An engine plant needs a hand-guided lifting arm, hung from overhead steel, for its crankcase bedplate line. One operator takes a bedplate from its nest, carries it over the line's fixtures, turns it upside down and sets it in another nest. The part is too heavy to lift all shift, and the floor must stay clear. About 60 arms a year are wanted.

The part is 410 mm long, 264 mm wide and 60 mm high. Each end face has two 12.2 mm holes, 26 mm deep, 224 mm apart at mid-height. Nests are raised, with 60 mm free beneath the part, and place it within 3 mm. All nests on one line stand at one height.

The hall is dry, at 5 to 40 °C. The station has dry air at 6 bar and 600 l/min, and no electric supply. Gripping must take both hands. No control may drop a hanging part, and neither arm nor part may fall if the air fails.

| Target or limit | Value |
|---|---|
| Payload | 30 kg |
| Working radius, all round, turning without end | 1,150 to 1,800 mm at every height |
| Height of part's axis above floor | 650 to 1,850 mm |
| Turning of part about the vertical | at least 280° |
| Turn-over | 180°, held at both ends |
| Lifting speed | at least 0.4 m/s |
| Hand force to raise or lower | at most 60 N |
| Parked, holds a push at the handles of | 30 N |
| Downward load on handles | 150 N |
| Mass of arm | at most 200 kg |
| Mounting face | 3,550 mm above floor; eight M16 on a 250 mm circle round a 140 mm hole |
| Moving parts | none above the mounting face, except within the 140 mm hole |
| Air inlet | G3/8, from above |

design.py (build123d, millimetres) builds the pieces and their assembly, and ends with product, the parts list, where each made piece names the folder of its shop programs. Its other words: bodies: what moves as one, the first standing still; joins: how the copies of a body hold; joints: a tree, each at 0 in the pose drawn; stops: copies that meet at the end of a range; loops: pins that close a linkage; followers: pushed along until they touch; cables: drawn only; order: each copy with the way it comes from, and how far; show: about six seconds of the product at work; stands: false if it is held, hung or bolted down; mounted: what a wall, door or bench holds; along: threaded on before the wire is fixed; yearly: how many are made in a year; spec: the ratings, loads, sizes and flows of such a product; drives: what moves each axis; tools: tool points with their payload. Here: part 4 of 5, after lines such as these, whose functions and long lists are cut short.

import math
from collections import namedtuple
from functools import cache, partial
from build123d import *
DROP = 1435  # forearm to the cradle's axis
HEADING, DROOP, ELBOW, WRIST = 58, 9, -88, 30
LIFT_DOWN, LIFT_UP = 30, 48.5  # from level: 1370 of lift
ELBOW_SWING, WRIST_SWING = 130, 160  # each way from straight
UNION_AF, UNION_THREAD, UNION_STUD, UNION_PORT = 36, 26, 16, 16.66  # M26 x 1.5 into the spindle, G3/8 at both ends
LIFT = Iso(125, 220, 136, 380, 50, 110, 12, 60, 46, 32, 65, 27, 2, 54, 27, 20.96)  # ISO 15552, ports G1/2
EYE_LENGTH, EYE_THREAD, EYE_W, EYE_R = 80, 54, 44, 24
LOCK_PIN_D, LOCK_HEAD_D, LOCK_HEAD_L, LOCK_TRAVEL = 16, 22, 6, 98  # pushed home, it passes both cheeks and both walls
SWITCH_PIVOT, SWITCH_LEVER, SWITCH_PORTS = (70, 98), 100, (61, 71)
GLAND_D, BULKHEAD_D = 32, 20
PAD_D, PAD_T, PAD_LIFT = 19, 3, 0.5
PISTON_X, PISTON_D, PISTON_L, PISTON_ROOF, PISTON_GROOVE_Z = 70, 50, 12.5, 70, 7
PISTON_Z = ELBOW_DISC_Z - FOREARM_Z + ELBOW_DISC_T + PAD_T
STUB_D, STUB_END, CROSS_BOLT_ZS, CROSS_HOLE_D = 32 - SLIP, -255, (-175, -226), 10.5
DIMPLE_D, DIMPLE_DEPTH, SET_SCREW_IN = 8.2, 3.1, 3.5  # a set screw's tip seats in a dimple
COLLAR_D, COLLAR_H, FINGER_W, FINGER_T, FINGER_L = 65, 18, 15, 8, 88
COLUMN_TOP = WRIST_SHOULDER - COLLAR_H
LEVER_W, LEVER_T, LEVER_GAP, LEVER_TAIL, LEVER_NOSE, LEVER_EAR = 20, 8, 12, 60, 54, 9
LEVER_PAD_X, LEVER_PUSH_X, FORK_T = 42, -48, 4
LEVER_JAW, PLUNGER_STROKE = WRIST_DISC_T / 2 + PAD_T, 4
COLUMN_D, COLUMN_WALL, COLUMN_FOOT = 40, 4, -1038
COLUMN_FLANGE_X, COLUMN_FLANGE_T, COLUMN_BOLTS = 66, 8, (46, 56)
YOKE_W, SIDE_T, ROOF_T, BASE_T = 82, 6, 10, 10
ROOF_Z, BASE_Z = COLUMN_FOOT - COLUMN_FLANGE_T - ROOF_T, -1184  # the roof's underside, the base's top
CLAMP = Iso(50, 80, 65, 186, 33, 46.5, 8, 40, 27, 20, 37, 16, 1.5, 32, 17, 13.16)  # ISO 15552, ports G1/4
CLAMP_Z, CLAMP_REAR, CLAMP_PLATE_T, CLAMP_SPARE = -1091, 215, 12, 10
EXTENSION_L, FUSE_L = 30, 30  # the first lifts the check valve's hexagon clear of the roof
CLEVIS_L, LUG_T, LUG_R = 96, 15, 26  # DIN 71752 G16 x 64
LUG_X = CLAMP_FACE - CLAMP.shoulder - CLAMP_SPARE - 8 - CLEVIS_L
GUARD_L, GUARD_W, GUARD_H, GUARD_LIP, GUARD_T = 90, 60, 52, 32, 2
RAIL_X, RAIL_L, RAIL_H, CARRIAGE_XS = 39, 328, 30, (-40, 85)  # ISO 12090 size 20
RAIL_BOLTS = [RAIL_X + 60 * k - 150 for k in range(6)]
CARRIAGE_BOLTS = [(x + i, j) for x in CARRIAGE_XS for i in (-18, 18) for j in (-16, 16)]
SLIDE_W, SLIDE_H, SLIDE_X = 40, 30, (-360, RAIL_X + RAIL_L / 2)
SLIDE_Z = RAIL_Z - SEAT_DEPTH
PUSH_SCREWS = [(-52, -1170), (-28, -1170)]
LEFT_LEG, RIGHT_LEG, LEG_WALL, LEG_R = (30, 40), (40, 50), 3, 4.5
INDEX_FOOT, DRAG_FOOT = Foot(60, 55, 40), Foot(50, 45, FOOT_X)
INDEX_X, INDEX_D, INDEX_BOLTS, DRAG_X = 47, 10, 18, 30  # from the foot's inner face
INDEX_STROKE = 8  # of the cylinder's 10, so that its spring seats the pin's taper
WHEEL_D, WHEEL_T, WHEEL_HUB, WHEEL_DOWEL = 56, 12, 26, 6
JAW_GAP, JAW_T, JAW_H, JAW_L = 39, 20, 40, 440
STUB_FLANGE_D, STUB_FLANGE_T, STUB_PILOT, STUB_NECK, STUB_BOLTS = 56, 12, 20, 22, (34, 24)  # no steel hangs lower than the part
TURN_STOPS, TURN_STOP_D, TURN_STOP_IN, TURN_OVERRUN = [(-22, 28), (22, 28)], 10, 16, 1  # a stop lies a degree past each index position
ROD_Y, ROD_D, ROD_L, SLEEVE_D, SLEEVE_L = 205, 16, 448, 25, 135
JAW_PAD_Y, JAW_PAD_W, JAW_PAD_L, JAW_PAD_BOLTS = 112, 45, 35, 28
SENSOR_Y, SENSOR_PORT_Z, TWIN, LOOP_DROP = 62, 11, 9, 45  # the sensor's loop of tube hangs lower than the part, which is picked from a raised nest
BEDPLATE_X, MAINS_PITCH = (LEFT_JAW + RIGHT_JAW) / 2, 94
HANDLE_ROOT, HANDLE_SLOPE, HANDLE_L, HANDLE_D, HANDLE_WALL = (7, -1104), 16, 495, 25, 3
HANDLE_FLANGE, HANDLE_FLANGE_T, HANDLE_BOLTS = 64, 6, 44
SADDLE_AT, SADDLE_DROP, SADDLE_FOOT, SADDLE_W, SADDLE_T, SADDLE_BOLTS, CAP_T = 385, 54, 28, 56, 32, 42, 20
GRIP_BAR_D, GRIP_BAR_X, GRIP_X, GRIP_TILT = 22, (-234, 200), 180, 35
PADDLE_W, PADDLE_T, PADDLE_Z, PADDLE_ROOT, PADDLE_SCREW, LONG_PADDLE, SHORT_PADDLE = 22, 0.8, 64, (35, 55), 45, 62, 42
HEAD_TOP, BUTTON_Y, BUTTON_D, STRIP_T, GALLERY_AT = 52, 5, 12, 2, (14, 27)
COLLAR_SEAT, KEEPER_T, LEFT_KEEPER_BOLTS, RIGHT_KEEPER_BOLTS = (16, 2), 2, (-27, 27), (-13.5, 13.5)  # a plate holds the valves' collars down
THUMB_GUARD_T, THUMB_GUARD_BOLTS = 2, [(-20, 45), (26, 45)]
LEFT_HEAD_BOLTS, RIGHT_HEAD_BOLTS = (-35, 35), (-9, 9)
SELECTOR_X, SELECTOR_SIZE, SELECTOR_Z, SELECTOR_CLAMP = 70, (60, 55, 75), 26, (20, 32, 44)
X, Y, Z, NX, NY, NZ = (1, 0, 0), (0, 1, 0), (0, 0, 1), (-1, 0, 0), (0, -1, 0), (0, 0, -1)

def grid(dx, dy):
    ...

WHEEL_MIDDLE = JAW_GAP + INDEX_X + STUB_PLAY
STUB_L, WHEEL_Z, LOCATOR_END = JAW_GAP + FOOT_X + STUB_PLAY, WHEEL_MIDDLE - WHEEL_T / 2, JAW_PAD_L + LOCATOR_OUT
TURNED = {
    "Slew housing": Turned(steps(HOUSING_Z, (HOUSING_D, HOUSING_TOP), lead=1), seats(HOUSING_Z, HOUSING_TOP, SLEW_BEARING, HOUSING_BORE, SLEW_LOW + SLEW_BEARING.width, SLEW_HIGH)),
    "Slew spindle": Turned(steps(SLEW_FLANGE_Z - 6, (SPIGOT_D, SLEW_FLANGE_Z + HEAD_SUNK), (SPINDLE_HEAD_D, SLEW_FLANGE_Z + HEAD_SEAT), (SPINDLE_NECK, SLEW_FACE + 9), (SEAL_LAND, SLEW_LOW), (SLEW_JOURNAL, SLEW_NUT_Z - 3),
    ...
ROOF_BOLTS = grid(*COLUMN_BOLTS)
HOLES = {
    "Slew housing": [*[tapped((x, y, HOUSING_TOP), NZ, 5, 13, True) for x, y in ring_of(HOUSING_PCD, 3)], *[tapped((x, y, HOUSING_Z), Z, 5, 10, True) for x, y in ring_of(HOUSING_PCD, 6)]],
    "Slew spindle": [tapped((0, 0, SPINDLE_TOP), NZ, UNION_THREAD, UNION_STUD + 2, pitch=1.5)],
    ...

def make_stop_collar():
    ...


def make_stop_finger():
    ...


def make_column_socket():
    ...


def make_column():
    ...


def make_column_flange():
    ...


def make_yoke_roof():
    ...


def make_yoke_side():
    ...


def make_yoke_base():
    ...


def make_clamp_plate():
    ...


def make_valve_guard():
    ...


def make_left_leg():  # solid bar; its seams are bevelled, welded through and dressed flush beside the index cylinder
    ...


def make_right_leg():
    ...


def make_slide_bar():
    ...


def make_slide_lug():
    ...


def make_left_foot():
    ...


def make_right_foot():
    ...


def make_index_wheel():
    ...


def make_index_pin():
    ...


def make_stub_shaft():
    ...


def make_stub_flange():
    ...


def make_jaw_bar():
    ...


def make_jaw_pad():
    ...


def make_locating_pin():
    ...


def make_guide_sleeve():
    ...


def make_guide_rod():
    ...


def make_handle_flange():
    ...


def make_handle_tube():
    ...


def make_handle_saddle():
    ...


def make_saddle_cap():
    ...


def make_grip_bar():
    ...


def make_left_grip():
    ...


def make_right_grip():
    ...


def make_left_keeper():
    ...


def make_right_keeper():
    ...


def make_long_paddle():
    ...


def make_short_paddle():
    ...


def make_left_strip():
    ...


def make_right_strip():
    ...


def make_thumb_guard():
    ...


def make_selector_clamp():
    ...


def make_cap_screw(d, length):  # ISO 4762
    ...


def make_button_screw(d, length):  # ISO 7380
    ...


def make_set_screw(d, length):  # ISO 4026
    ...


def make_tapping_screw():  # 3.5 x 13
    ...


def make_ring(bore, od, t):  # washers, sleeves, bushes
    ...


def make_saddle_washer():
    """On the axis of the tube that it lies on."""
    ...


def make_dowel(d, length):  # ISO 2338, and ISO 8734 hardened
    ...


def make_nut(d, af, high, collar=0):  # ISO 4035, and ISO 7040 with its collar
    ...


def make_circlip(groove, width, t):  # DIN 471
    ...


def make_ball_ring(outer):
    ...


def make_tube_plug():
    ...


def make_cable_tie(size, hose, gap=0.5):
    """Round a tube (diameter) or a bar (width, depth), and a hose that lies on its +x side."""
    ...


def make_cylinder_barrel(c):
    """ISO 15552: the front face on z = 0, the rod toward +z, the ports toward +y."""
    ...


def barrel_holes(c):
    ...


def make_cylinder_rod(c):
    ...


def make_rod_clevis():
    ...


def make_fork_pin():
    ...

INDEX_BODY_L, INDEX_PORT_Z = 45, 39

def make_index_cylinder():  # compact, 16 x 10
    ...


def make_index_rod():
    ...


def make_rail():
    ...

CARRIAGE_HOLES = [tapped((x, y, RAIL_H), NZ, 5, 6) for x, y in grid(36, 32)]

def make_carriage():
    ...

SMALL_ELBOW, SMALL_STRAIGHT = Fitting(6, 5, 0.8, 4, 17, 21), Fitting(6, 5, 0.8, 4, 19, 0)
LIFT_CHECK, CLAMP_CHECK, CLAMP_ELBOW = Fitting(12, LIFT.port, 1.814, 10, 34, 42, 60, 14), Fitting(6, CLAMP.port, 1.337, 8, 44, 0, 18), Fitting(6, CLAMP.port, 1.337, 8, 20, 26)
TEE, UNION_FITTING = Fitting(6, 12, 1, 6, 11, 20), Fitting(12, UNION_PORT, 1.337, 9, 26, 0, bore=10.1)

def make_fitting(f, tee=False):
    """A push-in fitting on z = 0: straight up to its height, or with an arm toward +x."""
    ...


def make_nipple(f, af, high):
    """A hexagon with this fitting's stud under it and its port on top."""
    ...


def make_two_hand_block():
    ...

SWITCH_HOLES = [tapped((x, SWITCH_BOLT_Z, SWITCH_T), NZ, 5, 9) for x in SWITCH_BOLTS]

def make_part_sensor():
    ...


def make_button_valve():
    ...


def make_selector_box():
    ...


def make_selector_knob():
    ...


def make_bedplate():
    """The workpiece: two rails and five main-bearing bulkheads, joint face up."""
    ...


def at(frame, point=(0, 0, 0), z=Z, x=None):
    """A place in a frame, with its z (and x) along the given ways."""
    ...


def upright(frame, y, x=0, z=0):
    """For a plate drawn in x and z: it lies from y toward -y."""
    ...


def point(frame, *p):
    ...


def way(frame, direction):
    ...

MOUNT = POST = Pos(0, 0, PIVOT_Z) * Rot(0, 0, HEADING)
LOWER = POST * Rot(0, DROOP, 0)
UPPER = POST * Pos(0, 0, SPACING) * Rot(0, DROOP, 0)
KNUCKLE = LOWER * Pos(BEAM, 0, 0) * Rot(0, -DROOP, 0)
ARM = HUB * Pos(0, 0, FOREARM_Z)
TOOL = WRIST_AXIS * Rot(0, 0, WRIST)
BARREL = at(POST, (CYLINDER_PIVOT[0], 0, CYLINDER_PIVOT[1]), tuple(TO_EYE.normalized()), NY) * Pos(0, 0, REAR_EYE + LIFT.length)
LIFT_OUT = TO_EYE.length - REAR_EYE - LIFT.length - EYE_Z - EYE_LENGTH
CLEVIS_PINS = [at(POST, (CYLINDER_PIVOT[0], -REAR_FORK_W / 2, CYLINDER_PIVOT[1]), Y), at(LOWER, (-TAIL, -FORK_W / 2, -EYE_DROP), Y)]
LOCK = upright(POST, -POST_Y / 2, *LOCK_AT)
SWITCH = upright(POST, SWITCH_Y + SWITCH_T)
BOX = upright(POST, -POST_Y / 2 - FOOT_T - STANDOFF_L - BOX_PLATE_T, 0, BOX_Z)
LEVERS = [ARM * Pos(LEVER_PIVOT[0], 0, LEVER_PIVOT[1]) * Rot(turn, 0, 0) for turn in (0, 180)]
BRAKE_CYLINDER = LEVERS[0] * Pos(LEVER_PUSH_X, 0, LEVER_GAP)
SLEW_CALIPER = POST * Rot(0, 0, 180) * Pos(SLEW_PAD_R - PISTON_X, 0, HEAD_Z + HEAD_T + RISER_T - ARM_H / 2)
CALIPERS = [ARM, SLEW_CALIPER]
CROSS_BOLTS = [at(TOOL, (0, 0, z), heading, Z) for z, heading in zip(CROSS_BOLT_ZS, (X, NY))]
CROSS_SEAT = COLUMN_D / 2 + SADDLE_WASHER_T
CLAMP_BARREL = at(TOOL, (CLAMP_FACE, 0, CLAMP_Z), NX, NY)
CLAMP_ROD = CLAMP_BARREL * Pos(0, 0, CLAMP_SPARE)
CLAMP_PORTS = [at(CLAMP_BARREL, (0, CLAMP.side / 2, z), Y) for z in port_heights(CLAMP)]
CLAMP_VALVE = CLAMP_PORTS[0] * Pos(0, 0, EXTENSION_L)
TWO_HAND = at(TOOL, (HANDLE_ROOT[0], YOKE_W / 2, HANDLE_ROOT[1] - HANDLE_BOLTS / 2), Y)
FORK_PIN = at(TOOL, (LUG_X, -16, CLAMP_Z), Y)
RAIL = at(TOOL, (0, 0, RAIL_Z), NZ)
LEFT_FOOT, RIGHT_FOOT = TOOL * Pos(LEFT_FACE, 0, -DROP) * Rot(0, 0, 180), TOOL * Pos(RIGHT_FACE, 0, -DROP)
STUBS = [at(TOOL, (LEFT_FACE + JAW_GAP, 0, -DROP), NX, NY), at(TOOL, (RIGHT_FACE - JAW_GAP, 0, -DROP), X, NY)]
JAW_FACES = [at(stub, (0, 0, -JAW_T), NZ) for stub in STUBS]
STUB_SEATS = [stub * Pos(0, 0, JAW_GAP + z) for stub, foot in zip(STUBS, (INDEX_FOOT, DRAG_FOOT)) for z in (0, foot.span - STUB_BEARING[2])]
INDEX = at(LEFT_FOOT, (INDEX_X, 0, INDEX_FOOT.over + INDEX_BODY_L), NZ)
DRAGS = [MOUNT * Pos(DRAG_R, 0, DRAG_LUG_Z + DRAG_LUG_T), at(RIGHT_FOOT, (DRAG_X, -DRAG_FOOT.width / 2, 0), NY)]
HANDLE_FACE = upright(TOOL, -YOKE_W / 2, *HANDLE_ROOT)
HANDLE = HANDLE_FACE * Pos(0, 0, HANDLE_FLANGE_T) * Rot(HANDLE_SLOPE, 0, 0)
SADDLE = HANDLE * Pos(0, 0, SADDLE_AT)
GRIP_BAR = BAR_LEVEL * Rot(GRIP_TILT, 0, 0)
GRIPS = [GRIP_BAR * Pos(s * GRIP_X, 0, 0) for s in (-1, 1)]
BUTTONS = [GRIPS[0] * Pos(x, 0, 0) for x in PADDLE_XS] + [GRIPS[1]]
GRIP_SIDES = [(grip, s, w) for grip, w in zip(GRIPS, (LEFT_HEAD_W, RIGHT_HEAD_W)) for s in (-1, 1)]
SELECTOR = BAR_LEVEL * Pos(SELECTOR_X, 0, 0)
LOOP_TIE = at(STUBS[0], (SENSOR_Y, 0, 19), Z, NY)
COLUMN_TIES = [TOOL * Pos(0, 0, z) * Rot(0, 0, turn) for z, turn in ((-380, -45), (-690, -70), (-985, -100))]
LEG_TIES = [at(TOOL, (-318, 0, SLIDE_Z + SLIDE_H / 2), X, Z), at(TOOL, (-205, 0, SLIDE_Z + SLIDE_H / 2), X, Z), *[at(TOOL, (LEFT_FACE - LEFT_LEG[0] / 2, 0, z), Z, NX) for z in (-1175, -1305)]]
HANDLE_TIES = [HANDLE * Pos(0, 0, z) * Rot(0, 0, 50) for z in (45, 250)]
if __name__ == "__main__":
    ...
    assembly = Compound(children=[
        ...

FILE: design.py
        TOOL * Pos(0, 0, COLUMN_TOP) * make_stop_collar(),  # Stop collar-1
        TOOL * Pos((COLLAR_D + FINGER_T) / 2, 0, COLUMN_TOP) * make_stop_finger(),  # Stop finger-1
        *[at(TOOL, (0, s * (STUB_D / 2 - SET_SCREW_IN + 20), COLUMN_TOP + COLLAR_H / 2), (0, s, 0)) * make_set_screw(8, 20) for s in (-1, 1)],  # Set screw
        TOOL * make_column_socket(),  # Column socket-1
        TOOL * make_column(),  # Column-1
        *[place * Rot(turn, 0, 0) * make_saddle_washer() for place in CROSS_BOLTS for turn in (0, 180)],  # Saddle washer
        *[place * Pos(0, 0, CROSS_SEAT) * make_cap_screw(10, 60) for place in CROSS_BOLTS],  # Cross bolt
        *[at(place, (0, 0, -CROSS_SEAT), NZ) * make_nut(10, 16, 8.4, 3) for place in CROSS_BOLTS],  # Cross nut
        TOOL * Pos(0, 0, COLUMN_FOOT - COLUMN_FLANGE_T) * make_column_flange(),  # Column flange-1
        *[TOOL * Pos(x, y, COLUMN_FOOT) * make_cap_screw(8, 16) for x, y in ROOF_BOLTS],  # Column screw

        TOOL * Pos(0, 0, ROOF_Z) * make_yoke_roof(),  # Yoke roof-1
        *[upright(TOOL, y) * make_yoke_side() for y in (SIDE_T - YOKE_W / 2, YOKE_W / 2)],  # Yoke side
        TOOL * Pos(0, 0, BASE_Z - BASE_T) * make_yoke_base(),  # Yoke base-1
        at(TOOL, (CLAMP_REAR, 0, 0), X) * make_clamp_plate(),  # Clamp plate-1
        TOOL * Pos(CLAMP_REAR + 7 - GUARD_L / 2, 0, ROOF_Z + GUARD_H) * Rot(0, 180, 0) * make_valve_guard(),  # Valve guard-1
        RIGHT_FOOT * Pos(RIGHT_LEG[0] / 2, 0, DRAG_FOOT.over) * make_right_leg(),  # Right leg-1
        RIGHT_FOOT * make_right_foot(),  # Right foot-1
        CLAMP_BARREL * make_cylinder_barrel(CLAMP),  # Clamp barrel-1
        *[at(TOOL, (CLAMP_REAR + CLAMP_PLATE_T, y, CLAMP_Z + z), X) * make_cap_screw(8, 25) for y, z in grid(CLAMP.screws, CLAMP.screws)],  # Clamp screw
        CLAMP_PORTS[0] * make_nipple(CLAMP_CHECK, 17, EXTENSION_L),  # Port extension-1
        CLAMP_VALVE * make_fitting(CLAMP_CHECK),  # Clamp check valve-1
        TWO_HAND * make_two_hand_block(),  # Two-hand block-1
        *[TWO_HAND * Pos(s * HANDLE_BOLTS / 2, 0, 3) * make_cap_screw(6, 8) for s in (-1, 1)],  # Two-hand screw
        CLAMP_PORTS[1] * make_fitting(CLAMP_ELBOW),  # Clamp elbow-1
        CLAMP_ROD * make_cylinder_rod(CLAMP),  # Clamp rod-1
        CLAMP_ROD * Pos(0, 0, CLAMP.shoulder) * make_nut(16, 24, 8),  # Rod nut-1
        CLAMP_ROD * Pos(0, 0, CLAMP.shoulder + 8) * make_rod_clevis(),  # Rod clevis-1
        FORK_PIN * make_fork_pin(),  # Fork pin-1
        FORK_PIN * Pos(0, 0, 32.15) * make_circlip(15.2, 2.2, 1),  # Fork clip-1
        *[RAIL * Pos(x, 0, 0) * make_carriage() for x in CARRIAGE_XS],  # Carriage
        *[at(TOOL, (x, y, BASE_Z - BASE_T), NZ) * make_ring(5.3, 10, 1) for x, y in CARRIAGE_BOLTS],  # Carriage washer
        *[at(TOOL, (x, y, BASE_Z - BASE_T - 1), NZ) * make_cap_screw(5, 14) for x, y in CARRIAGE_BOLTS],  # Carriage screw
        *[at(TOOL, (x, -22 - 20, z), NY) * make_cap_screw(6, 20) for x, z in PUSH_SCREWS],  # Push screw
        RAIL * Pos(RAIL_X, 0, 0) * make_rail(),  # Rail-1
        *[RAIL * Pos(x, 0, 9) * make_cap_screw(5, 20) for x in RAIL_BOLTS],  # Rail screw
        TOOL * Pos(0, 0, SLIDE_Z) * make_slide_bar(),  # Slide bar-1
        upright(TOOL, LUG_T / 2, LUG_X, SLIDE_Z + SLIDE_H) * make_slide_lug(),  # Slide lug-1
        LEFT_FOOT * Pos(LEFT_LEG[0] / 2, 0, INDEX_FOOT.over) * make_left_leg(),  # Left leg-1
        LEFT_FOOT * make_left_foot(),  # Left foot-1
        *[at(LEFT_FOOT, (TURN_STOP_IN, y, z), NX) * make_dowel(TURN_STOP_D, 50) for y, z in TURN_STOPS],  # Turn stop pin
        INDEX * make_index_cylinder(),  # Index cylinder-1
        *[at(INDEX, (x, y, 0), NZ) * make_cap_screw(3, 50) for x, y in grid(INDEX_BOLTS, INDEX_BOLTS)],  # Index screw
        INDEX * Pos(0, 0, INDEX_STROKE) * make_index_rod(),  # Index rod-1
        LEFT_FOOT * Pos(INDEX_X, 0, 0) * make_index_pin(),  # Index pin-1

        *[place * make_ball_ring(True) for place in STUB_SEATS],  # Ball outer ring
        *[place * make_ball_ring(False) for place in STUB_SEATS],  # Ball inner ring
        *[place * make_stub_shaft() for place in STUBS],  # Stub shaft
        *[place * make_stub_flange() for place in STUBS],  # Stub flange
        STUBS[0] * make_index_wheel(),  # Index wheel-1
        at(STUBS[0], (-25, 0, WHEEL_MIDDLE), X) * make_dowel(WHEEL_DOWEL, 50),  # Wheel dowel-1
        *[place * Pos(0, 0, STUB_L) * make_ring(6.4, 20, 1.5) for place in STUBS],  # Stub washer
        *[place * Pos(0, 0, STUB_L + 1.5) * make_button_screw(6, 8) for place in STUBS],  # Stub screw
        *[place * Pos(0, 0, -JAW_T) * make_jaw_bar() for place in STUBS],  # Jaw bar

        *[place * Pos(x, y) * make_cap_screw(6, 30) for place in JAW_FACES for x, y in grid(*STUB_BOLTS)],  # Jaw screw
        *[place * Pos(s * JAW_PAD_Y, 0) * make_jaw_pad() for place in JAW_FACES for s in (-1, 1)],  # Jaw pad
        *[place * Pos(s * JAW_PAD_Y, 0) * make_locating_pin() for place in JAW_FACES for s in (-1, 1)],  # Locating pin
        *[place * Pos(s * JAW_PAD_Y + k * JAW_PAD_BOLTS / 2, 0) * make_cap_screw(6, 35) for place in STUBS for s in (-1, 1) for k in (-1, 1)],  # Pad screw
        *[JAW_FACES[0] * Pos(s * ROD_Y, 0) * make_guide_sleeve() for s in (-1, 1)],  # Guide sleeve
        *[JAW_FACES[0] * Pos(s * ROD_Y, 0, SLEEVE_L - 20) * make_ring(ROD_D + 0.05, ROD_D + 2, 20) for s in (-1, 1)],  # Guide bush
        *[JAW_FACES[1] * Pos(s * ROD_Y, 0) * make_guide_rod() for s in (-1, 1)],  # Guide rod
        *[place * Pos(s * ROD_Y, 0) * make_button_screw(8, 35) for place in STUBS for s in (-1, 1)],  # Guide screw
        *[place * Pos(SENSOR_Y, 0) * make_part_sensor() for place in STUBS],  # Part sensor
        LOOP_TIE * make_cable_tie(20, TWIN, LOOP_DROP),  # Loop tie-1
        TOOL * Pos(BEDPLATE_X, 0, -DROP) * make_bedplate(),  # Bedplate-1

        HANDLE_FACE * make_handle_flange(),  # Handle flange-1
        *[HANDLE_FACE * Pos(x, y, HANDLE_FLANGE_T) * make_cap_screw(6, 12) for x, y in grid(HANDLE_BOLTS, HANDLE_BOLTS)],  # Handle screw
        HANDLE * make_handle_tube(),  # Handle tube-1
        HANDLE * Pos(0, 0, HANDLE_L) * make_tube_plug(),  # Tube plug-1
        SADDLE * make_handle_saddle(),  # Handle saddle-1
        SADDLE * make_saddle_cap(),  # Saddle cap-1
        *[at(SADDLE, (s * SADDLE_BOLTS / 2, 9, 0), Y) * make_cap_screw(6, 20) for s in (-1, 1)],  # Saddle screw
        at(SADDLE, (0, -SADDLE_DROP - GRIP_BAR_D / 2 + SET_SCREW_IN - 20, 0), NY) * make_set_screw(8, 20),  # Set screw
        GRIP_BAR * make_grip_bar(),  # Grip bar-1
        GRIPS[0] * make_left_grip(),  # Left grip-1
        GRIPS[1] * make_right_grip(),  # Right grip-1
        *[at(grip, (x, 0, -18), NZ) * make_cap_screw(5, 16) for grip, bolts in zip(GRIPS, (LEFT_HEAD_BOLTS, RIGHT_HEAD_BOLTS)) for x in bolts],  # Grip screw
        *[BUTTONS[k] * Pos(0, BUTTON_Y, HEAD_TOP) * make_button_valve() for k in (0, 1, 3, 4)],  # Button valve
        BUTTONS[2] * Pos(0, BUTTON_Y, HEAD_TOP) * make_button_valve(),  # Brake button-1
        GRIPS[0] * Pos(0, BUTTON_Y, HEAD_TOP) * make_left_keeper(),  # Left keeper-1
        GRIPS[1] * Pos(0, BUTTON_Y, HEAD_TOP) * make_right_keeper(),  # Right keeper-1
        *[grip * Pos(x, BUTTON_Y, HEAD_TOP + KEEPER_T) * make_tapping_screw() for grip, bolts in zip(GRIPS, (LEFT_KEEPER_BOLTS, RIGHT_KEEPER_BOLTS)) for x in bolts],  # Keeper screw
        *[BUTTONS[k] * Pos(0, 0, PADDLE_Z) * make_long_paddle() for k in (0, 3, 4)],  # White paddle
        BUTTONS[1] * Pos(0, 0, PADDLE_Z) * make_short_paddle(),  # Blue paddle-1
        BUTTONS[2] * Pos(0, 0, PADDLE_Z) * make_short_paddle(),  # Red paddle-1
        GRIPS[0] * Pos(0, 0, PADDLE_Z + PADDLE_T) * make_left_strip(),  # Left strip-1
        GRIPS[1] * Pos(0, 0, PADDLE_Z + PADDLE_T) * make_right_strip(),  # Right strip-1
        *[place * Pos(0, PADDLE_SCREW, PADDLE_Z + PADDLE_T + STRIP_T) * make_tapping_screw() for place in BUTTONS],  # Paddle screw
        *[at(grip, (s * w / 2 + (s - 1) * THUMB_GUARD_T / 2, 0, 0), X) * make_thumb_guard() for grip, s, w in GRIP_SIDES],  # Thumb guard
        *[at(grip, (s * (w / 2 + THUMB_GUARD_T), y, z), (s, 0, 0)) * make_tapping_screw() for grip, s, w in GRIP_SIDES for y, z in THUMB_GUARD_BOLTS],  # Guard screw
        SELECTOR * make_selector_clamp(),  # Selector clamp-1
        SELECTOR * Pos(0, 0, SELECTOR_Z) * make_selector_box(),  # Selector box-1
        at(SELECTOR, (0, -SELECTOR_SIZE[1] / 2, SELECTOR_Z + SELECTOR_SIZE[2] / 2 - 4), NY) * make_selector_knob(),  # Selector knob-1
        at(SELECTOR, (0, 0, SELECTOR_Z - SELECTOR_CLAMP[2]), NZ) * make_cap_screw(6, 55),  # Selector screw-1
        *[place * make_cable_tie(COLUMN_D, 22) for place in COLUMN_TIES],  # Column tie
        *[place * make_cable_tie(LEFT_LEG, 12) for place in LEG_TIES],  # Leg tie
        *[place * make_cable_tie(HANDLE_D, 16) for place in HANDLE_TIES],  # Handle tie
    ])


# ================================================================ the product
def names(text):
    """Copies by name: "Post, Pin-2, Screw-1..4"."""
    found = []
    for item in text.split(", "):
        name, _, numbers = item.rpartition("-") if item[-1].isdigit() else (item, "", "1")
        first, _, last = numbers.partition("..")
        found += [f"{name}-{k}" for k in range(int(first), int(last or first) + 1)]
    return found


def thread(male, d, pitch, start, end):
    return {"male": male, "d": d, "pitch": pitch, "from": list(start), "to": list(end)}


def threads_of(holes):
    return [thread(False, h.d, h.pitch, h.at, Vector(h.at) + Vector(h.along) * h.depth) for h in holes if h.kind == "tap"]


def made(name, material, finish, folder=None, **more):
    threads = threads_of(HOLES.get(name, []))
    if name in TURNED and TURNED[name].thread:
        d, pitch, start, end = TURNED[name].thread
        threads.append(thread(True, d, pitch, (0, 0, start), (0, 0, end)))
    return {"folder": folder or name.lower().replace(" ", "_"), "material": material, "finish": finish, **({"threads": threads} if threads else {}), **more}


def bought(what, material, finish, grams, *threads, **more):
    return {"bought": what, "material": material, "finish": finish, "grams": grams, **({"threads": list(threads)} if threads else {}), **more}


def fitting(what, f, finish, grams):
    return bought(what, "brass", finish, grams, thread(True, f.thread, f.pitch, (0, 0, 0), (0, 0, -f.length)))


def nipple(what, f, high, material, finish, grams):
    return bought(what, material, finish, grams, thread(True, f.thread, f.pitch, (0, 0, 0), (0, 0, -f.length)), thread(False, f.thread, f.pitch, (0, 0, high), (0, 0, high - f.length - 2)))


def stud_of(c):
    return thread(True, c.stud, c.pitch, (0, 0, c.shoulder), (0, 0, c.shoulder + c.stud_length))


S235, S355, C45, ALU, INOX = "mild steel S235", "structural steel S355", "steel C45", "aluminium 6061-T6", "stainless steel 304"
YELLOW, BLACK, BRIGHT, GREY = "#e9b810 paint", "blackened steel", "zinc steel", "#c9cbc8 paint"
BLUE, SLEEVE = "#4f9fd8 plastic", "#2a282e plastic"
LIFT_NAME, CLAMP_NAME = "ISO 15552 low-friction air cylinder 125 x 220, cushioned, 7363 N at 6 bar", "ISO air cylinder 50 x 80, magnetic piston, 1178 N at 6 bar"
INDEX_NAME, BRAKE_NAME = "compact single-acting air cylinder 16 x 10, spring extended, inside thread M4", "short-stroke single-acting air cylinder 32 x 5, 482 N at 6 bar"
RAIL_NAME, UNION_NAME = f"profile rail 20, {RAIL_L} long, with two carriages, 17.8 kN", "rotary air union, one passage, G3/8, 10 bar"
SLEW_NAME, SWIVEL_NAME = "taper roller bearing 32012, 60 x 95 x 23", "taper roller bearing 32005, 25 x 47 x 15"
HEIGHT_NAME, FLOW_NAME, SELECTOR_NAME = "3/2 air valve with roller lever, open between two adjustable cams, 10 bar", "one-way flow control with knob, 6 mm tube", "5/2 rotary selector air valve in a one-hole box"

MADE = {
    (S235, YELLOW): "Ceiling flange, Housing rib, Drag lug, Drag flange, Drag barrel, Head plate, Cylinder lug, Switch plate, Standoff foot, Standoff, Box plate, Stop dog, Gusset, Valve tray, "
                    "Brake fork, Column socket, Column, Column flange, Yoke roof, Yoke side, Clamp plate, Valve guard, Right leg, Right foot, Slide bar, Slide lug, Left leg, Left foot, Handle flange, Thumb guard, Right strip, Left keeper, Right keeper, Trip rail",
    (S355, YELLOW): "Slew housing, Post, Lower beam, Tail cheek, Upper link, Pivot boss, Upper plate, Lower plate, Elbow hub, Forearm, Wrist housing, Handle tube, Side bar, Cross bar, Knuckle web, Yoke base",
    (S355, BRIGHT): "Slew spindle, Slew flange, Stub shaft, Stub flange",
    (S235, BRIGHT): "Top cover, Cover ring, Shield ring, Bearing spacer",
    (S235, BLACK): "Stop collar, Jaw bar",
    (S355, BLACK): "Stop finger",
    (S235, "white paint"): "Left strip",
    (C45, BRIGHT): "Clevis pin, Rear pin, Lock bush, Stop sleeve, Index pin",
    ("alloy steel 42CrMo4", YELLOW): "Lock pin",
    ("alloy steel 42CrMo4", "phosphated steel"): "Elbow pin, Wrist spindle, Index wheel",
    ("alloy steel 42CrMo4", "ground steel"): "Locating pin",
    ("hardened shaft steel", "ground steel"): "Pivot pin, Guide rod",
    ("phosphor bronze", "bronze"): "Post washer",
    ("phenolic laminate", "#4a3b2e plastic"): "Drag plug",
    ("brass C360", "brass"): "Brake piston",
    (INOX, "stainless steel"): "Box tray, Box frame, Box door, Door hook, Slew disc, Elbow disc, Caliper shim, Wrist disc",
    (ALU, "aluminium"): "Lock block, Caliper riser, Brake lever, Jaw pad, Guide sleeve, Handle saddle, Saddle cap, Grip bar",
    (ALU, YELLOW): "Caliper, Caliper anvil, Selector clamp",
    ("PA12", "#232325 plastic"): "Left grip, Right grip",
    ("spring steel", "phosphated steel"): "Drag spring",
}
# Every screw in a metal thread goes in with medium threadlocker, the two push screws and the level, drag and wear screws after setting; the door screws and the thumb screw go in dry.
STANDARD = {
    "ISO4762 M3x14": "Flow screw", "ISO4762 M3x50": "Index screw", "ISO4762 M5x6": "Box screw, Block screw", "ISO4762 M5x10": "Slew disc screw, Switch screw, Unit screw", "ISO4762 M5x14": "Carriage screw", "ISO4762 M5x16": "Grip screw",
    "ISO4762 M5x20": "Rail screw, Lock screw", "ISO4762 M5x30": "Tray screw", "ISO4762 M5x50": "Cover screw", "ISO4762 M6x8": "Two-hand screw", "ISO4762 M6x45": "Caliper screw", "ISO4762 M6x65": "Riser screw",
    "ISO4762 M6x12": "Standoff screw, Handle screw", "ISO4762 M6x14": "Drag bolt", "ISO4762 M6x20": "Push screw, Saddle screw",
    "ISO4762 M6x30": "Jaw screw", "ISO4762 M6x35": "Pad screw", "ISO4762 M6x55": "Selector screw", "ISO4762 M8x16": "Column screw", "ISO4762 M8x25": "Clamp screw", "ISO4762 M8x40": "Lever bolt",
    "ISO4762 M10x60": "Cross bolt", "ISO4762 M12x35": "Head screw", "ISO4762 M12x40": "Rear eye screw", "ISO7380 M4x6": "Door screw", "ISO7380 M4x8": "Clip screw",
    "ISO7380 M6x8": "Stub screw", "ISO7380 M6x12": "Elbow disc screw", "ISO7380 M8x10": "Blanking screw", "ISO7380 M8x16": "Pin screw", "ISO7380 M8x35": "Guide screw", "ISO7380 M10x35": "Buffer screw",
    "ISO4026 M8x20": "Set screw", "ISO4026 M10x10": "Wear screw", "ISO4026 M12x25": "Level screw", "ISO4026 M16x20": "Drag screw", "TAPPING 3.5x13": "Paddle screw, Guard screw, Keeper screw",
    "ISO7040 M8": "Lever nut", "ISO7040 M10": "Cross nut", "ISO4035 M16x1.5": "Rod nut", "ISO7089 M5": "Carriage washer", "ISO2338 6x50": "Wheel dowel",
    "BEARING 6003": "Ball outer ring, Ball inner ring", "ORING 46x2": "Piston seal",
}
PIECES = {
    **{name: made(name, *kind) for kind, text in MADE.items() for name in text.split(", ")},
    "White paddle": made("White paddle", "stainless spring steel 301", "white paint", "long_paddle", flexible=True),
    "Blue paddle": made("Blue paddle", "stainless spring steel 301", "#4f93a8 paint", "short_paddle", flexible=True),
    "Red paddle": made("Red paddle", "stainless spring steel 301", "#d8506a paint", "short_paddle", flexible=True),
    **{name: {"bought": what, **({"finish": BLACK} if what.startswith(("ISO4762", "ISO7380")) else {})} for what, text in STANDARD.items() for name in text.split(", ")},
    "Slew cup": bought(SLEW_NAME, "bearing steel 100Cr6", "ground steel", 170),
    "Slew cone": bought(SLEW_NAME, "bearing steel 100Cr6", "ground steel", 420),
    "Swivel cup": bought(SWIVEL_NAME, "bearing steel 100Cr6", "ground steel", 40),
    "Swivel cone": bought(SWIVEL_NAME, "bearing steel 100Cr6", "ground steel", 75),
    "Needle bearing": bought("drawn cup needle bearing HK2020, 20 x 26 x 20", "case-hardened sheet steel", "bright steel", 24),
    "Thrust washer": bought("composite thrust washer 20 x 36 x 1.5", "phosphor bronze", "bronze", 8),
    "Guide bush": bought("wrapped composite bush 16 x 18 x 20", "mild steel strip with sintered bronze and PTFE lining", "tin-plated steel", 8),
    "Slew seal": bought("shaft seal DIN 3760 70 x 95 x 10", "rubber NBR", "black rubber", 45),
    "Slew nut": bought("self-locking slotted nut GUK M60 x 2", "steel", BRIGHT, 230, thread(False, 60, 2, (0, 0, 0), (0, 0, 16))),
    "Swivel nut": bought("self-locking slotted nut GUK M25 x 1.5", "steel", BLACK, 42, thread(False, 25, 1.5, (0, 0, 0), (0, 0, 10.5))),
    "Pin washer": bought("large washer ISO 7093 M8, 8.4 x 24 x 2", "steel", BLACK, 6),
    "Saddle washer": bought("saddle washer M10 for 40 mm tube, 10.5 x 22", "steel", BRIGHT, 7.5),
    "Stub washer": bought("penny washer M6, 6.4 x 20 x 1.5", "steel", BRIGHT, 3),
    "Thumb screw": bought("knurled thumb screw M5 x 10, with collar, head 20 x 11.5", "stainless steel 303", "stainless steel", 15.5, thread(True, 5, 0.8, (0, 0, 0), (0, 0, -10))),
    "Turn stop pin": bought("hardened dowel pin 10 m6 x 50, steel, ISO 8734", "hardened steel, 60 HRC", "ground steel", 31),
    "Fork clip": bought("shaft circlip DIN 471 16 x 1, groove 15.2 x 1.1", "spring steel", BLACK, 0.8, flexible=True),
    "Clevis clip": bought("shaft circlip DIN 471 25 x 1.2, groove 23.9 x 1.3", "spring steel", BLACK, 1.8, flexible=True),
    "Elbow buffer": bought("polyurethane buffer sleeve 16 x 32 x 20, 90 Shore A", "TPU", "#e6e2d2 plastic", 14.5),
    "Brake pad": bought("friction lining disc 19 x 3", "phenolic laminate", "#4a3b2e plastic", 2),
    "Grommet": bought("rubber grommet 25 x 17 x 6", "rubber", "black rubber", 3),
    "Small grommet": bought("rubber grommet 24 x 20 x 1.5", "rubber", "black rubber", 1.5),
    "Arm grommet": bought("rubber grommet 20 x 16 x 5", "rubber", "black rubber", 1.6),
    "Beam grommet": bought("rubber grommet 24 x 20 x 5", "rubber", "black rubber", 2),
    "Slot grommet": bought("oval rubber grommet 56 x 24 x 5", "rubber", "black rubber", 3),
    "Exhaust tube": bought("polyurethane air tube 12 x 8, 85 long", "TPU", BLUE, 6),
    "Tube plug": bought("ribbed tube plug 25", "LDPE", "#e9b810 plastic", 3),
    "Tube clip": bought("nylon P-clip 6 mm, 10 wide, M4", "PA6", "white plastic", 0.7, flexible=True),
    **{name: bought("cable tie 4.8 x 250", "PA6", "white plastic", 1.3, flexible=True) for name in ("Column tie", "Leg tie", "Handle tie", "Loop tie")},
    "Union rotor": bought(UNION_NAME, "stainless steel", "stainless steel", 110, thread(True, UNION_THREAD, 1.5, (0, 0, 0), (0, 0, -UNION_STUD)), thread(False, UNION_PORT, 1.337, (0, 0, -UNION_STUD), (0, 0, 11 - UNION_STUD))),
    "Union fitting": fitting("one-touch male connector with G3/8 stud for 12 mm air line, 10 bar", UNION_FITTING, "nickel", 40),
    "Union stator": bought(UNION_NAME, "aluminium", "aluminium", 130, thread(False, UNION_PORT, 1.337, (0, 0, 57), (0, 0, 41))),
    "Lift barrel": bought(LIFT_NAME, "aluminium", "anodised aluminium", 6900, *threads_of(barrel_holes(LIFT))),
    "Lift rod": bought(LIFT_NAME, "chromed steel C45", "chrome", 3500, stud_of(LIFT)),
    "Rod eye": bought("rod eye M27 x 2 with bush 25, for a cylinder of 125 bore", "steel", BLACK, 1000, thread(False, LIFT.stud, LIFT.pitch, (0, 0, 0), (0, 0, EYE_THREAD + 4))),
    "Rear eye": bought("swivel flange ISO 15552 MP4 with bush 25, for a cylinder of 125 bore", "aluminium", "aluminium", 1350),
    "Breather": bought("flush sintered breather G1/2", "sintered bronze", "bronze", 16, thread(True, LIFT.port, 1.814, (0, 0, 0), (0, 0, -9))),
    "Silencer": bought("push-on exhaust silencer for 12 mm tube", "HDPE", "white plastic", 6),
    "Hose fuse": nipple("air hose-burst fuse G1/2, shuts above 450 l/min out of the cylinder, 10 bar", LIFT_CHECK, FUSE_L, "aluminium", "aluminium", 55),
    "Lift check valve": fitting("pilot-operated blocking valve G1/2, shut both ways, with bleed button and 6 mm tap, 12 mm tube, 10 bar", LIFT_CHECK, "nickel", 220),
    "Clamp barrel": bought(CLAMP_NAME, "aluminium", "anodised aluminium", 1050, *threads_of(barrel_holes(CLAMP))),
    "Clamp rod": bought(CLAMP_NAME, "chromed steel C45", "chrome", 520, stud_of(CLAMP)),
    "Port extension": nipple("hexagon extension G1/4 x 30, 10 bar", CLAMP_CHECK, EXTENSION_L, "brass", "nickel", 50),
    "Clamp check valve": fitting("pilot-operated check valve G1/4 with bleed button, 6 mm tube, 10 bar", CLAMP_CHECK, "nickel", 55),
    "Two-hand block": bought("pneumatic two-hand control block, ISO 13851 type IIIA, 4 mm tube, 10 bar", "aluminium", "black plastic", 120),
    "Clamp elbow": fitting("one-touch swivel elbow with G1/4 stud for 6 mm air line, 10 bar", CLAMP_ELBOW, "black plastic", 22),
    "Rod clevis": bought("rod clevis DIN 71752 G16 x 64, M16 x 1.5", "steel", BRIGHT, 410, thread(False, CLAMP.stud, CLAMP.pitch, (0, 0, 0), (0, 0, CLEVIS_L - 64))),
    "Fork pin": bought("clevis pin 16 x 36 with circlip groove", "steel", BRIGHT, 62),
    "Index cylinder": bought(INDEX_NAME, "aluminium", "#4a4038 paint", 81, thread(False, 5, 0.8, (0, -14.5, INDEX_PORT_Z), (0, -10, INDEX_PORT_Z))),
    "Index rod": bought(INDEX_NAME, "stainless steel", "stainless steel", 14, thread(False, 4, 0.7, (0, 0, INDEX_BODY_L + 4.5), (0, 0, INDEX_BODY_L - 5.5))),
    "Brake cylinder": bought(BRAKE_NAME, "aluminium", "aluminium", 38, thread(True, 10, 1.5, (0, 0, 0), (0, 0, LEVER_T)), thread(False, 5, 0.8, (0, 0, LEVER_T), (0, 0, LEVER_T - 5))),
    "Brake plunger": bought(BRAKE_NAME, "stainless steel", "stainless steel", 32),
    "Rail": bought(RAIL_NAME, "bearing steel", BLACK, 740),
    "Carriage": bought(RAIL_NAME, "bearing steel", "ground steel", 300, *threads_of(CARRIAGE_HOLES)),
    "Filter regulator": bought("filter regulator G3/8 with gauge, 5 micron, 10 bar", "aluminium", GREY, 520),
    "Booster": bought("pilot-operated precision regulator G3/8, 10 bar", "aluminium", GREY, 480),
    "Balance regulator": bought("precision regulator G1/8 with gauge, 0.05 to 6 bar", "aluminium", GREY, 190),
    "Selector valve": bought("3/2 spool valve with two air pilots, detented, 6 mm tube, 10 bar", "aluminium", "aluminium", 130),
    "Interlock valve": bought("3/2 pressure-sensing air valve, adjustable, open below its setting, 4 mm tube, 10 bar", "aluminium", "aluminium", 110),
    "Clamp valve": bought("5/3 spool valve with two air pilots, spring-centred, closed centre, 6 mm tube, 10 bar", "aluminium", "aluminium", 140),
    "Stop valve": bought("twin 3/2 air-piloted valve, normally open, 6 mm tube, 10 bar", "aluminium", "aluminium", 140),
    "Lock-up valve": bought("3/2 snap-acting lock-up valve, vents below 5.3 bar, 4 mm tube, 10 bar", "aluminium", "aluminium", 80),
    "Lowering valve": bought("twin air-piloted valve, 3/2 normally open and 2/2 normally shut with needle, 6 mm tube, 10 bar", "aluminium", "aluminium", 140),
    "Shuttle valve": bought("shuttle valve, 4 mm tube, 10 bar", "aluminium", "aluminium", 90),
    "Shut-off valve": bought("lockable 3/2 hand valve, exhausting, 12 mm stem and tube, 10 bar", "PBT", "#c0281e plastic", 30),
    "Manifold": bought("air distributor, two 10 mm and four 6 mm tubes", "aluminium", "aluminium", 170),
    "Bulkhead": bought("push-in bulkhead union M20 x 1, 12 mm tube, 10 bar", "brass", "#3f6f96 plastic", 38, thread(True, BULKHEAD_D, 1, (0, 0, 0), (0, 0, -14))),
    "Bulkhead nut": bought("lock nut M20 x 1", "brass", "nickel", 8, thread(False, BULKHEAD_D, 1, (0, 0, 0), (0, 0, 5))),
    "Conduit gland": bought("conduit gland M32 x 1.5, 28 mm", "PA6", "black plastic", 16, thread(True, GLAND_D, 1.5, (0, 0, 0), (0, 0, -14))),
    "Gland nut": bought("lock nut M32 x 1.5", "PA6", "black plastic", 4, thread(False, GLAND_D, 1.5, (0, 0, 0), (0, 0, 6))),
    "Air elbow": fitting("one-touch swivel elbow with M5 stud for 6 mm air line, 10 bar", SMALL_ELBOW, "black plastic", 6.5),
    "Caliper fitting": fitting("one-touch male connector with M5 stud for 6 mm air line, 10 bar", SMALL_STRAIGHT, "nickel", 11),
    "Brake tee": fitting("push-in bulkhead tee M12 x 1, 6 mm tube, 10 bar", TEE, "white plastic", 16),
    "Flow control": bought(FLOW_NAME, "aluminium", "black plastic", 35),
    "Flow knob": bought(FLOW_NAME, "acetal (POM)", "#3f6f96 plastic", 8),
    "Height valve": bought(HEIGHT_NAME, "zinc", "#e9b810 paint", 90, *threads_of(SWITCH_HOLES)),
    "Height lever": bought(HEIGHT_NAME, "steel", BRIGHT, 30),
    "Part sensor": bought("3/2 plunger air valve M10, 4 mm tube", "brass", "white plastic", 45, thread(True, 10, 1.5, (0, 0, 0), (0, 0, -JAW_T - 8))),
    "Button valve": bought("3/2 cartridge air valve 12 mm with push button, spring return", "brass", "nickel", 14),
    "Brake button": bought("3/2 cartridge air valve 12 mm with push button, push on and push off", "brass", "nickel", 14),
    "Selector box": bought(SELECTOR_NAME, "ABS", "#efc12a plastic", 170, thread(False, 6, 1, (0, 0, 0), (0, 0, 14))),
    "Selector knob": bought(SELECTOR_NAME, "PA6", "black plastic", 15),
    "Bedplate": bought("engine bedplate, the workpiece", "cast iron", "#1d1d20 paint", 13500, prop=True, inside="bright steel"),
}

BODIES = {
    "mount": names("Slew housing"),
    "post": names("Slew spindle, Slew flange, Slew cone-1..2, Slew nut, Union rotor, Union fitting, Post, Head plate, Head screw-1..6, Cylinder lug-1..2, Switch plate, Height valve, Switch screw-1..2, Grommet, Lock block, Lock bush, "
                  "Lock screw-1..2, Block screw-1..2, Thumb screw, Standoff foot-1..2, Standoff-1..2, Standoff screw-1..4, Box plate, Box tray, Box screw-1..4, Box frame, Box door, Door hook-1..2, Door screw-1..4, Filter regulator, Booster, Manifold, Balance regulator-1..2, "
                  "Selector valve, Interlock valve, Clamp valve, Stop valve, Lock-up valve, Lowering valve, Shuttle valve, Shut-off valve, Unit screw-1..24, Bulkhead-1..3, Bulkhead nut-1..3, Exhaust tube, Silencer, Small grommet, Conduit gland, Gland nut, "
                  "Caliper riser, Caliper shim-2, Caliper anvil-2, Caliper-2, Caliper fitting-2, Brake pad-3, Riser screw-1..2, Rear pin, Clevis clip-1, Pivot pin-1..2, Post washer-1..4, Pin washer-1..4, Pin screw-1..4"),
    "slew piston": names("Brake piston-2, Piston seal-2, Brake pad-4"),
    "parking pin": names("Lock pin"),
    "height lever": names("Height lever"),
    "lift barrel": names("Lift barrel, Rear eye, Rear eye screw-1..4, Breather, Hose fuse, Lift check valve"),
    "lift rod": names("Lift rod, Rod eye"),
    "beam": names("Lower beam, Tail cheek-1..2, Pivot boss-1, Pivot boss-3, Needle bearing-1..2, Needle bearing-5..6, Bearing spacer-1, Bearing spacer-3, Beam grommet-1..2, Clevis pin, Clevis clip-2"),
    "link": names("Upper link, Trip rail, Pivot boss-2, Pivot boss-4, Needle bearing-3..4, Needle bearing-7..8, Bearing spacer-2, Bearing spacer-4"),
    "knuckle": names("Side bar-1..2, Cross bar, Knuckle web, Blanking screw, Upper plate, Lower plate, Stop sleeve-1..2, Elbow buffer-1..2, Buffer screw-1..2, Elbow disc, Elbow disc screw-1..2, Elbow pin, Swivel nut-1, Swivel cone-1..2, Shield ring-1..2, "
                     "Pivot pin-3..4, Thrust washer-1..4, Pin washer-5..8, Pin screw-5..8"),
    "forearm": names("Elbow hub, Stop dog, Forearm, Wrist housing, Gusset, Valve tray, Tray screw-1..2, Flow control-1..2, Flow knob-1..2, Flow screw-1..4, Swivel cup-1..4, Caliper, Caliper anvil, Caliper screw-1..2, Caliper fitting, "
                     "Caliper shim, Brake pad-1, Arm grommet-1..2, Slot grommet-1..2, Tube clip-1..3, Clip screw-1..3, Brake tee, Brake fork-1..2, Lever bolt, Lever nut"),
    "brake piston": names("Brake piston, Piston seal, Brake pad-2"),
    "upper lever": names("Brake lever-1, Brake pad-5, Brake cylinder, Air elbow-1"),
    "lower lever": names("Brake lever-2, Brake pad-6, Wear screw"),
    "brake plunger": names("Brake plunger"),
    "yoke": names("Wrist spindle, Swivel cone-3..4, Shield ring-3..4, Swivel nut-2, Wrist disc, Pin washer-9, Pin screw-9, Stop collar, Stop finger, Set screw-1..3, Column socket, Column, Saddle washer-1..4, Cross bolt-1..2, Cross nut-1..2, Column flange, "
                  "Column screw-1..4, Yoke roof, Yoke side-1..2, Yoke base, Clamp plate, Valve guard, Right leg, Right foot, Clamp barrel, Clamp screw-1..4, Port extension, Clamp check valve, Clamp elbow, Carriage-1..2, Carriage washer-1..8, "
                  "Two-hand block, Two-hand screw-1..2, Carriage screw-1..8, Push screw-1..2, Ball outer ring-3..4, Drag flange-2, Drag barrel-2, Drag bolt-5..8, Drag plug-2, Drag spring-2, Drag screw-2, Handle flange, Handle screw-1..4, Handle tube, "
                  "Tube plug, Handle saddle, Saddle cap, Saddle screw-1..2, Grip bar, Left grip, Right grip, Grip screw-1..4, Button valve-1..4, Brake button, White paddle-1..3, Blue paddle, Red paddle, Left strip, Right strip, "
                  "Left keeper, Right keeper, Keeper screw-1..4, Paddle screw-1..5, Thumb guard-1..4, Guard screw-1..8, Selector clamp, Selector box, Selector knob, Selector screw, Column tie-1..3, Handle tie-1..2"),
    "slider": names("Clamp rod, Rod nut, Rod clevis, Fork pin, Fork clip, Rail, Rail screw-1..6, Slide bar, Slide lug, Left leg, Left foot, Turn stop pin-1..2, Index cylinder, Index screw-1..4, Air elbow-2, "
                    "Ball outer ring-1..2, Leg tie-1..4"),
    "index pin": names("Index rod, Index pin"),
    "left jaw": names("Stub shaft-1, Stub flange-1, Index wheel, Wheel dowel, Ball inner ring-1..2, Stub washer-1, Stub screw-1, Jaw bar-1, Jaw screw-1..4, Jaw pad-1..2, Locating pin-1..2, Pad screw-1..4, Guide sleeve-1..2, Guide bush-1..2, "
                      "Guide screw-1..2, Part sensor-1, Loop tie"),
    "right jaw": names("Stub shaft-2, Stub flange-2, Ball inner ring-3..4, Stub washer-2, Stub screw-2, Jaw bar-2, Jaw screw-5..8, Jaw pad-3..4, Locating pin-3..4, Pad screw-5..8, Guide rod-1..2, Guide screw-3..4, Part sensor-2"),
    "workpiece": names("Bedplate"),
}


def joined(how, *pairs):
    """Each of the copies on the left to each on the right, or in pairs if there are as many."""
    found = []
    for left, right in pairs:
        a, b = names(left), names(right)
        found += [[p, q, how] for p, q in (zip(a, b) if len(a) == len(b) else [(p, q) for p in a for q in b])]
    return found


JOINS = [
    *joined("weld",  # MIG fillets; the box is TIG welded
            ("Ceiling flange, Housing rib-1..4, Drag lug", "Slew housing"), ("Housing rib-1..4", "Ceiling flange"), ("Slew flange", "Slew spindle"), ("Drag flange-1..2", "Drag barrel-1..2"),
            ("Head plate, Cylinder lug-1..2, Switch plate", "Post"), ("Cylinder lug-1..2", "Head plate"), ("Standoff foot-1..2", "Standoff-1..2"), ("Standoff-1..2", "Box plate"), ("Box frame", "Box tray"), ("Door hook-1..2", "Box door"),
            ("Tail cheek-1..2, Pivot boss-3", "Lower beam"), ("Tail cheek-1..2", "Pivot boss-1"), ("Pivot boss-2, Pivot boss-4, Trip rail", "Upper link"),
            ("Cross bar, Knuckle web, Upper plate, Lower plate", "Side bar-1..2"), ("Cross bar", "Upper plate"), ("Knuckle web", "Upper plate, Lower plate"),
            ("Elbow hub, Wrist housing, Gusset, Brake fork-1..2", "Forearm"), ("Stop dog", "Elbow hub"), ("Gusset", "Wrist housing"), ("Stop finger", "Stop collar"), ("Column socket, Column flange", "Column"),
            ("Yoke roof, Yoke base, Clamp plate", "Yoke side-1..2"), ("Valve guard", "Clamp plate"), ("Yoke base, Right foot", "Right leg"), ("Slide lug, Left leg", "Slide bar"), ("Left foot", "Left leg"),
            ("Stub flange-1..2", "Stub shaft-1..2"), ("Handle flange", "Handle tube")),
    *joined("press",  # bearing rings also stand against shoulders and nuts; the exhaust tube's ends and the shut-off valve's stem are push-in joints
            ("Slew cup-1..2, Slew seal", "Slew housing"), ("Lock bush", "Lock block"), *[(f"Needle bearing-{2 * k - 1}..{2 * k}", f"Pivot boss-{k}") for k in (1, 2, 3, 4)],
            ("Swivel cup-1..2", "Elbow hub"), ("Swivel cup-3..4", "Wrist housing"), ("Swivel cone-3", "Wrist spindle"), ("Flow knob-1..2", "Flow control-1..2"), ("Ball outer ring-1..2, Turn stop pin-1..2", "Left foot"), ("Ball outer ring-3..4", "Right foot"),
            ("Wheel dowel", "Index wheel, Stub shaft-1"), ("Locating pin-1..2", "Jaw bar-1"), ("Locating pin-3..4", "Jaw bar-2"), ("Guide bush-1..2", "Guide sleeve-1..2"), ("Tube plug", "Handle tube"),
            ("Exhaust tube", "Bulkhead-2, Silencer"), ("Shut-off valve", "Bulkhead-3")),
    *joined("glue", ("Brake pad-1..6", "Caliper anvil-1, Brake piston-1, Caliper anvil-2, Brake piston-2, Brake lever-1..2")),  # bonded linings
    *joined("tie", ("Column tie-1..3", "Column"), ("Leg tie-1..2", "Slide bar"), ("Leg tie-3..4", "Left leg"), ("Handle tie-1..2", "Handle tube"), ("Loop tie", "Part sensor-1")),
    *joined("clamp", ("Handle saddle, Saddle cap", "Handle tube")),
    *joined("snap", ("Clevis clip-1..2", "Rear pin, Clevis pin")),
]


def joint(name, kind, on, moves, frame, axis, span=None, **more):
    return {"name": name, "type": kind, "on": on, "moves": moves, "at": point(frame, 0, 0, 0), "axis": way(frame, axis), **({"range": span} if span else {}), **more}


LEVER_SWING = math.floor(math.degrees(PLUNGER_STROKE / -LEVER_PUSH_X))
JOINTS = [
    joint("slew", "hinge", "mount", "post", POST, Z, holds_by=names("Drag plug-1, Slew flange")),
    joint("lift", "hinge", "post", "beam", POST, NY, [DROOP - LIFT_DOWN, DROOP + LIFT_UP]),
    joint("link", "hinge", "post", "link", UPPER, NY),
    joint("level", "hinge", "beam", "knuckle", KNUCKLE, Y),
    joint("barrel", "hinge", "post", "lift barrel", CLEVIS_PINS[0], Z),
    joint("stroke", "slide", "lift barrel", "lift rod", BARREL, Z, [-LIFT_OUT, LIFT.stroke - LIFT_OUT]),
    joint("elbow", "hinge", "knuckle", "forearm", ARM, Z, [-ELBOW_SWING - ELBOW, ELBOW_SWING - ELBOW], holds_by="hand"),  # the hand moves elbow and wrist, and their air brakes hold them when the red paddle is on
    joint("wrist", "hinge", "forearm", "yoke", TOOL, Z, [-WRIST_SWING - WRIST, WRIST_SWING - WRIST], holds_by="hand"),
    joint("clamp", "slide", "yoke", "slider", CLAMP_BARREL, Z, [0, CLAMP.stroke - CLAMP_SPARE]),  # without a part it closes 10 further, to the end of the stroke
    joint("turn over", "hinge", "slider", "left jaw", STUBS[0], Z, [-TURN_OVERRUN, 180 + TURN_OVERRUN], after={"index": INDEX_STROKE}),
    joint("right jaw", "hinge", "yoke", "right jaw", STUBS[1], Z, holds_by=names("Drag plug-2, Stub shaft-2")),
    joint("workpiece", "slide", "right jaw", "workpiece", STUBS[1], NZ, [0, 30], after={"clamp": CLAMP.stroke - CLAMP_SPARE}, comes_out=True),  # the part stays on the line and the open tool backs off its pins
    joint("index", "slide", "slider", "index pin", INDEX, NZ, [0, INDEX_STROKE]),
    joint("elbow brake", "slide", "forearm", "brake piston", ARM * Pos(PISTON_X, 0, PISTON_Z), NZ, [-PAD_LIFT, 0]),
    joint("slew brake", "slide", "post", "slew piston", SLEW_CALIPER * Pos(PISTON_X, 0, PISTON_Z), NZ, [-PAD_LIFT, 0]),
    joint("upper lever", "hinge", "forearm", "upper lever", LEVERS[0], Y, [-LEVER_SWING, 0], after={"wrist brake": -PLUNGER_STROKE}, holds_by="load"),  # the brake cylinder spreads both levers until their pads meet the disc
    joint("lower lever", "hinge", "forearm", "lower lever", LEVERS[1], Y, [-LEVER_SWING - 1, 0]),
    joint("wrist brake", "slide", "upper lever", "brake plunger", BRAKE_CYLINDER, NZ, [-PLUNGER_STROKE, 0]),
    joint("parking pin", "slide", "post", "parking pin", LOCK, NZ, [0, LOCK_TRAVEL], holds_by=names("Thumb screw, Lock pin")),
    joint("height lever", "hinge", "post", "height lever", SWITCH * Pos(*SWITCH_PIVOT), Z, [-40, 95]),
]


def put(text, frame=None, side=Z, travel=40, **more):
    copies = [text] if text[0] == "@" else names(text)
    return {"put": copies, **({"from": way(frame, side), "travel": travel} if frame else {}), **more}


def group(name, *steps):
    return {"group": name, "steps": list(steps)}


def pinned(k, washers, side):
    """The steps that close pivot k: thrust washers, pin, end washers and screws."""
    far, near = 2 * k - 1, 2 * k
    return [put(washers, POST, side, 260), put(f"Pivot pin-{k}", POST, NY, 130), put(f"Pin washer-{far}", POST, Y), put(f"Pin screw-{far}", POST, Y), put(f"Pin washer-{near}", POST, NY), put(f"Pin screw-{near}", POST, NY)]


def drag_steps(k):
    return [put(f"@drag barrel {k}", DRAGS[k - 1], Z, 60), *[put(text, path=[way(DRAGS[k - 1], (0, 0, travel)), way(DRAGS[k - 1], (120, 0, 0))]) for text, travel in
            ((f"Drag bolt-{4 * k - 3}..{4 * k}", 110), (f"Drag plug-{k}", 118), (f"Drag spring-{k}", 78), (f"Drag screw-{k}", 28))]]


def caliper_steps(k, screws):
    frame = CALIPERS[k - 1]
    return [put(f"Caliper shim-{k}", frame, X, 70), put(f"@anvil {k}", frame, X, 60), put(f"@caliper {k}", frame, Z, 30), put(screws, frame, Z, 75)]


def jaw_steps(k):
    stub = STUBS[k - 1]
    wheel = [put("Index wheel", stub), put("Wheel dowel", stub, X, 60)] if k == 1 else []
    return [put(f"Ball outer ring-{2 * k - 1}, Ball inner ring-{2 * k - 1}", stub, NZ), put(f"Ball outer ring-{2 * k}, Ball inner ring-{2 * k}", stub, Z), put(f"@stub {k}", stub, NZ, 90),
            *wheel, put(f"Stub washer-{k}", stub), put(f"Stub screw-{k}", stub), put(f"@jaw {k}", stub, NZ), put(f"Jaw screw-{4 * k - 3}..{4 * k}", stub, NZ)]


ORDER = [
    # weldments, painted before anything else goes in
    group("slew housing", put("Slew housing"), put("Ceiling flange", MOUNT), *[put(f"Housing rib-{k + 1}", MOUNT * Rot(0, 0, 45 + 90 * k), X, 100) for k in range(4)], put("Drag lug", MOUNT, X)),
    group("spindle", put("Slew spindle"), put("Slew flange", POST, Z, 270)),
    *[group(f"drag barrel {k}", put(f"Drag flange-{k}"), put(f"Drag barrel-{k}", DRAGS[k - 1])) for k in (1, 2)],
    group("post", put("Post"), put("Head plate", POST), put("Cylinder lug-1..2", POST, NZ), put("Switch plate", POST, X)),
    group("box carrier", put("Box plate"), put("Standoff-1..2", BOX, NZ), put("Standoff foot-1..2", BOX, NZ)),
    group("door", put("Box door"), put("Door hook-1..2", BOX, NZ)),
    group("box", put("Box tray"), put("Box frame", BOX), put("Bulkhead-1..2, Conduit gland", POST, NZ), put("Bulkhead nut-1..2, Gland nut", path=[[0, 0, 40], way(BOX, (0, 0, 120))]), put("Bulkhead-3, Small grommet", BOX, NZ), put("Bulkhead nut-3", BOX, Z, 170)),
    group("beam", put("Lower beam"), put("Tail cheek-1", LOWER, NY), put("Tail cheek-2", LOWER, Y), put("Pivot boss-1", LOWER, NY, 100), put("Pivot boss-3", LOWER, X),
          put("Needle bearing-1, Needle bearing-5", LOWER, Y), put("Bearing spacer-1, Bearing spacer-3", LOWER, NY, 90), put("Needle bearing-2, Needle bearing-6", LOWER, NY), put("Beam grommet-1..2", LOWER, NZ)),
    group("link", put("Upper link"), put("Pivot boss-2", UPPER, NX), put("Pivot boss-4", UPPER, X), put("Trip rail", UPPER, NY), put("Needle bearing-3, Needle bearing-7", UPPER, Y),
          put("Bearing spacer-2, Bearing spacer-4", UPPER, NY, 90), put("Needle bearing-4, Needle bearing-8", UPPER, NY)),
    group("knuckle", put("Cross bar"), put("Side bar-1", KNUCKLE, NY), put("Side bar-2", KNUCKLE, Y), put("Knuckle web", KNUCKLE, X), put("Upper plate, Lower plate", KNUCKLE, X), put("Blanking screw", KNUCKLE, NX)),
    group("collar", put("Stop collar"), put("Stop finger", TOOL, X)),
    group("column", put("Column"), put("Column socket", TOOL), put("Column flange", TOOL, NZ)),
    *[group(f"stub {k}", put(f"Stub shaft-{k}"), put(f"Stub flange-{k}", STUBS[k - 1], NZ)) for k in (1, 2)],
    group("handle arm", put("Handle flange"), put("Handle tube", HANDLE), put("Tube plug", HANDLE)),
    # forearm, with its bearings and the wrist
    group("upper lever", put("Brake lever-1"), put("Brake pad-5", LEVERS[0], NZ), put("Brake cylinder, Brake plunger", LEVERS[0], NZ), put("Air elbow-1", LEVERS[0])),
    group("lower lever", put("Brake lever-2"), put("Brake pad-6", LEVERS[1], NZ), put("Wear screw", LEVERS[1])),
    *[step for k, frame in enumerate(CALIPERS, 1) for step in (
        group(f"piston {k}", put(f"Brake piston-{k}"), put(f"Brake pad-{2 * k}", frame, NZ), put(f"Piston seal-{k}", frame)),
        group(f"caliper {k}", put(f"Caliper-{k}"), put(f"@piston {k}", frame, NZ), put(f"Caliper fitting-{k}", frame, X)),
        group(f"anvil {k}", put(f"Caliper anvil-{k}"), put(f"Brake pad-{2 * k - 1}", frame)))],
    group("wrist spindle", put("Wrist spindle"), put("Shield ring-3", TOOL, Z, 230), put("Swivel cone-3", TOOL, Z, 230)),
    # The flow controls take their tubes while the tray hangs below the forearm; the tee's tube is drawn out through its hole and pushed in before the tee goes in.
    group("valve tray", put("Valve tray"), put("Flow control-1, Flow knob-1", ARM, NZ), put("Flow control-2, Flow knob-2", ARM, NZ), put("Flow screw-1..4", ARM, NZ)),
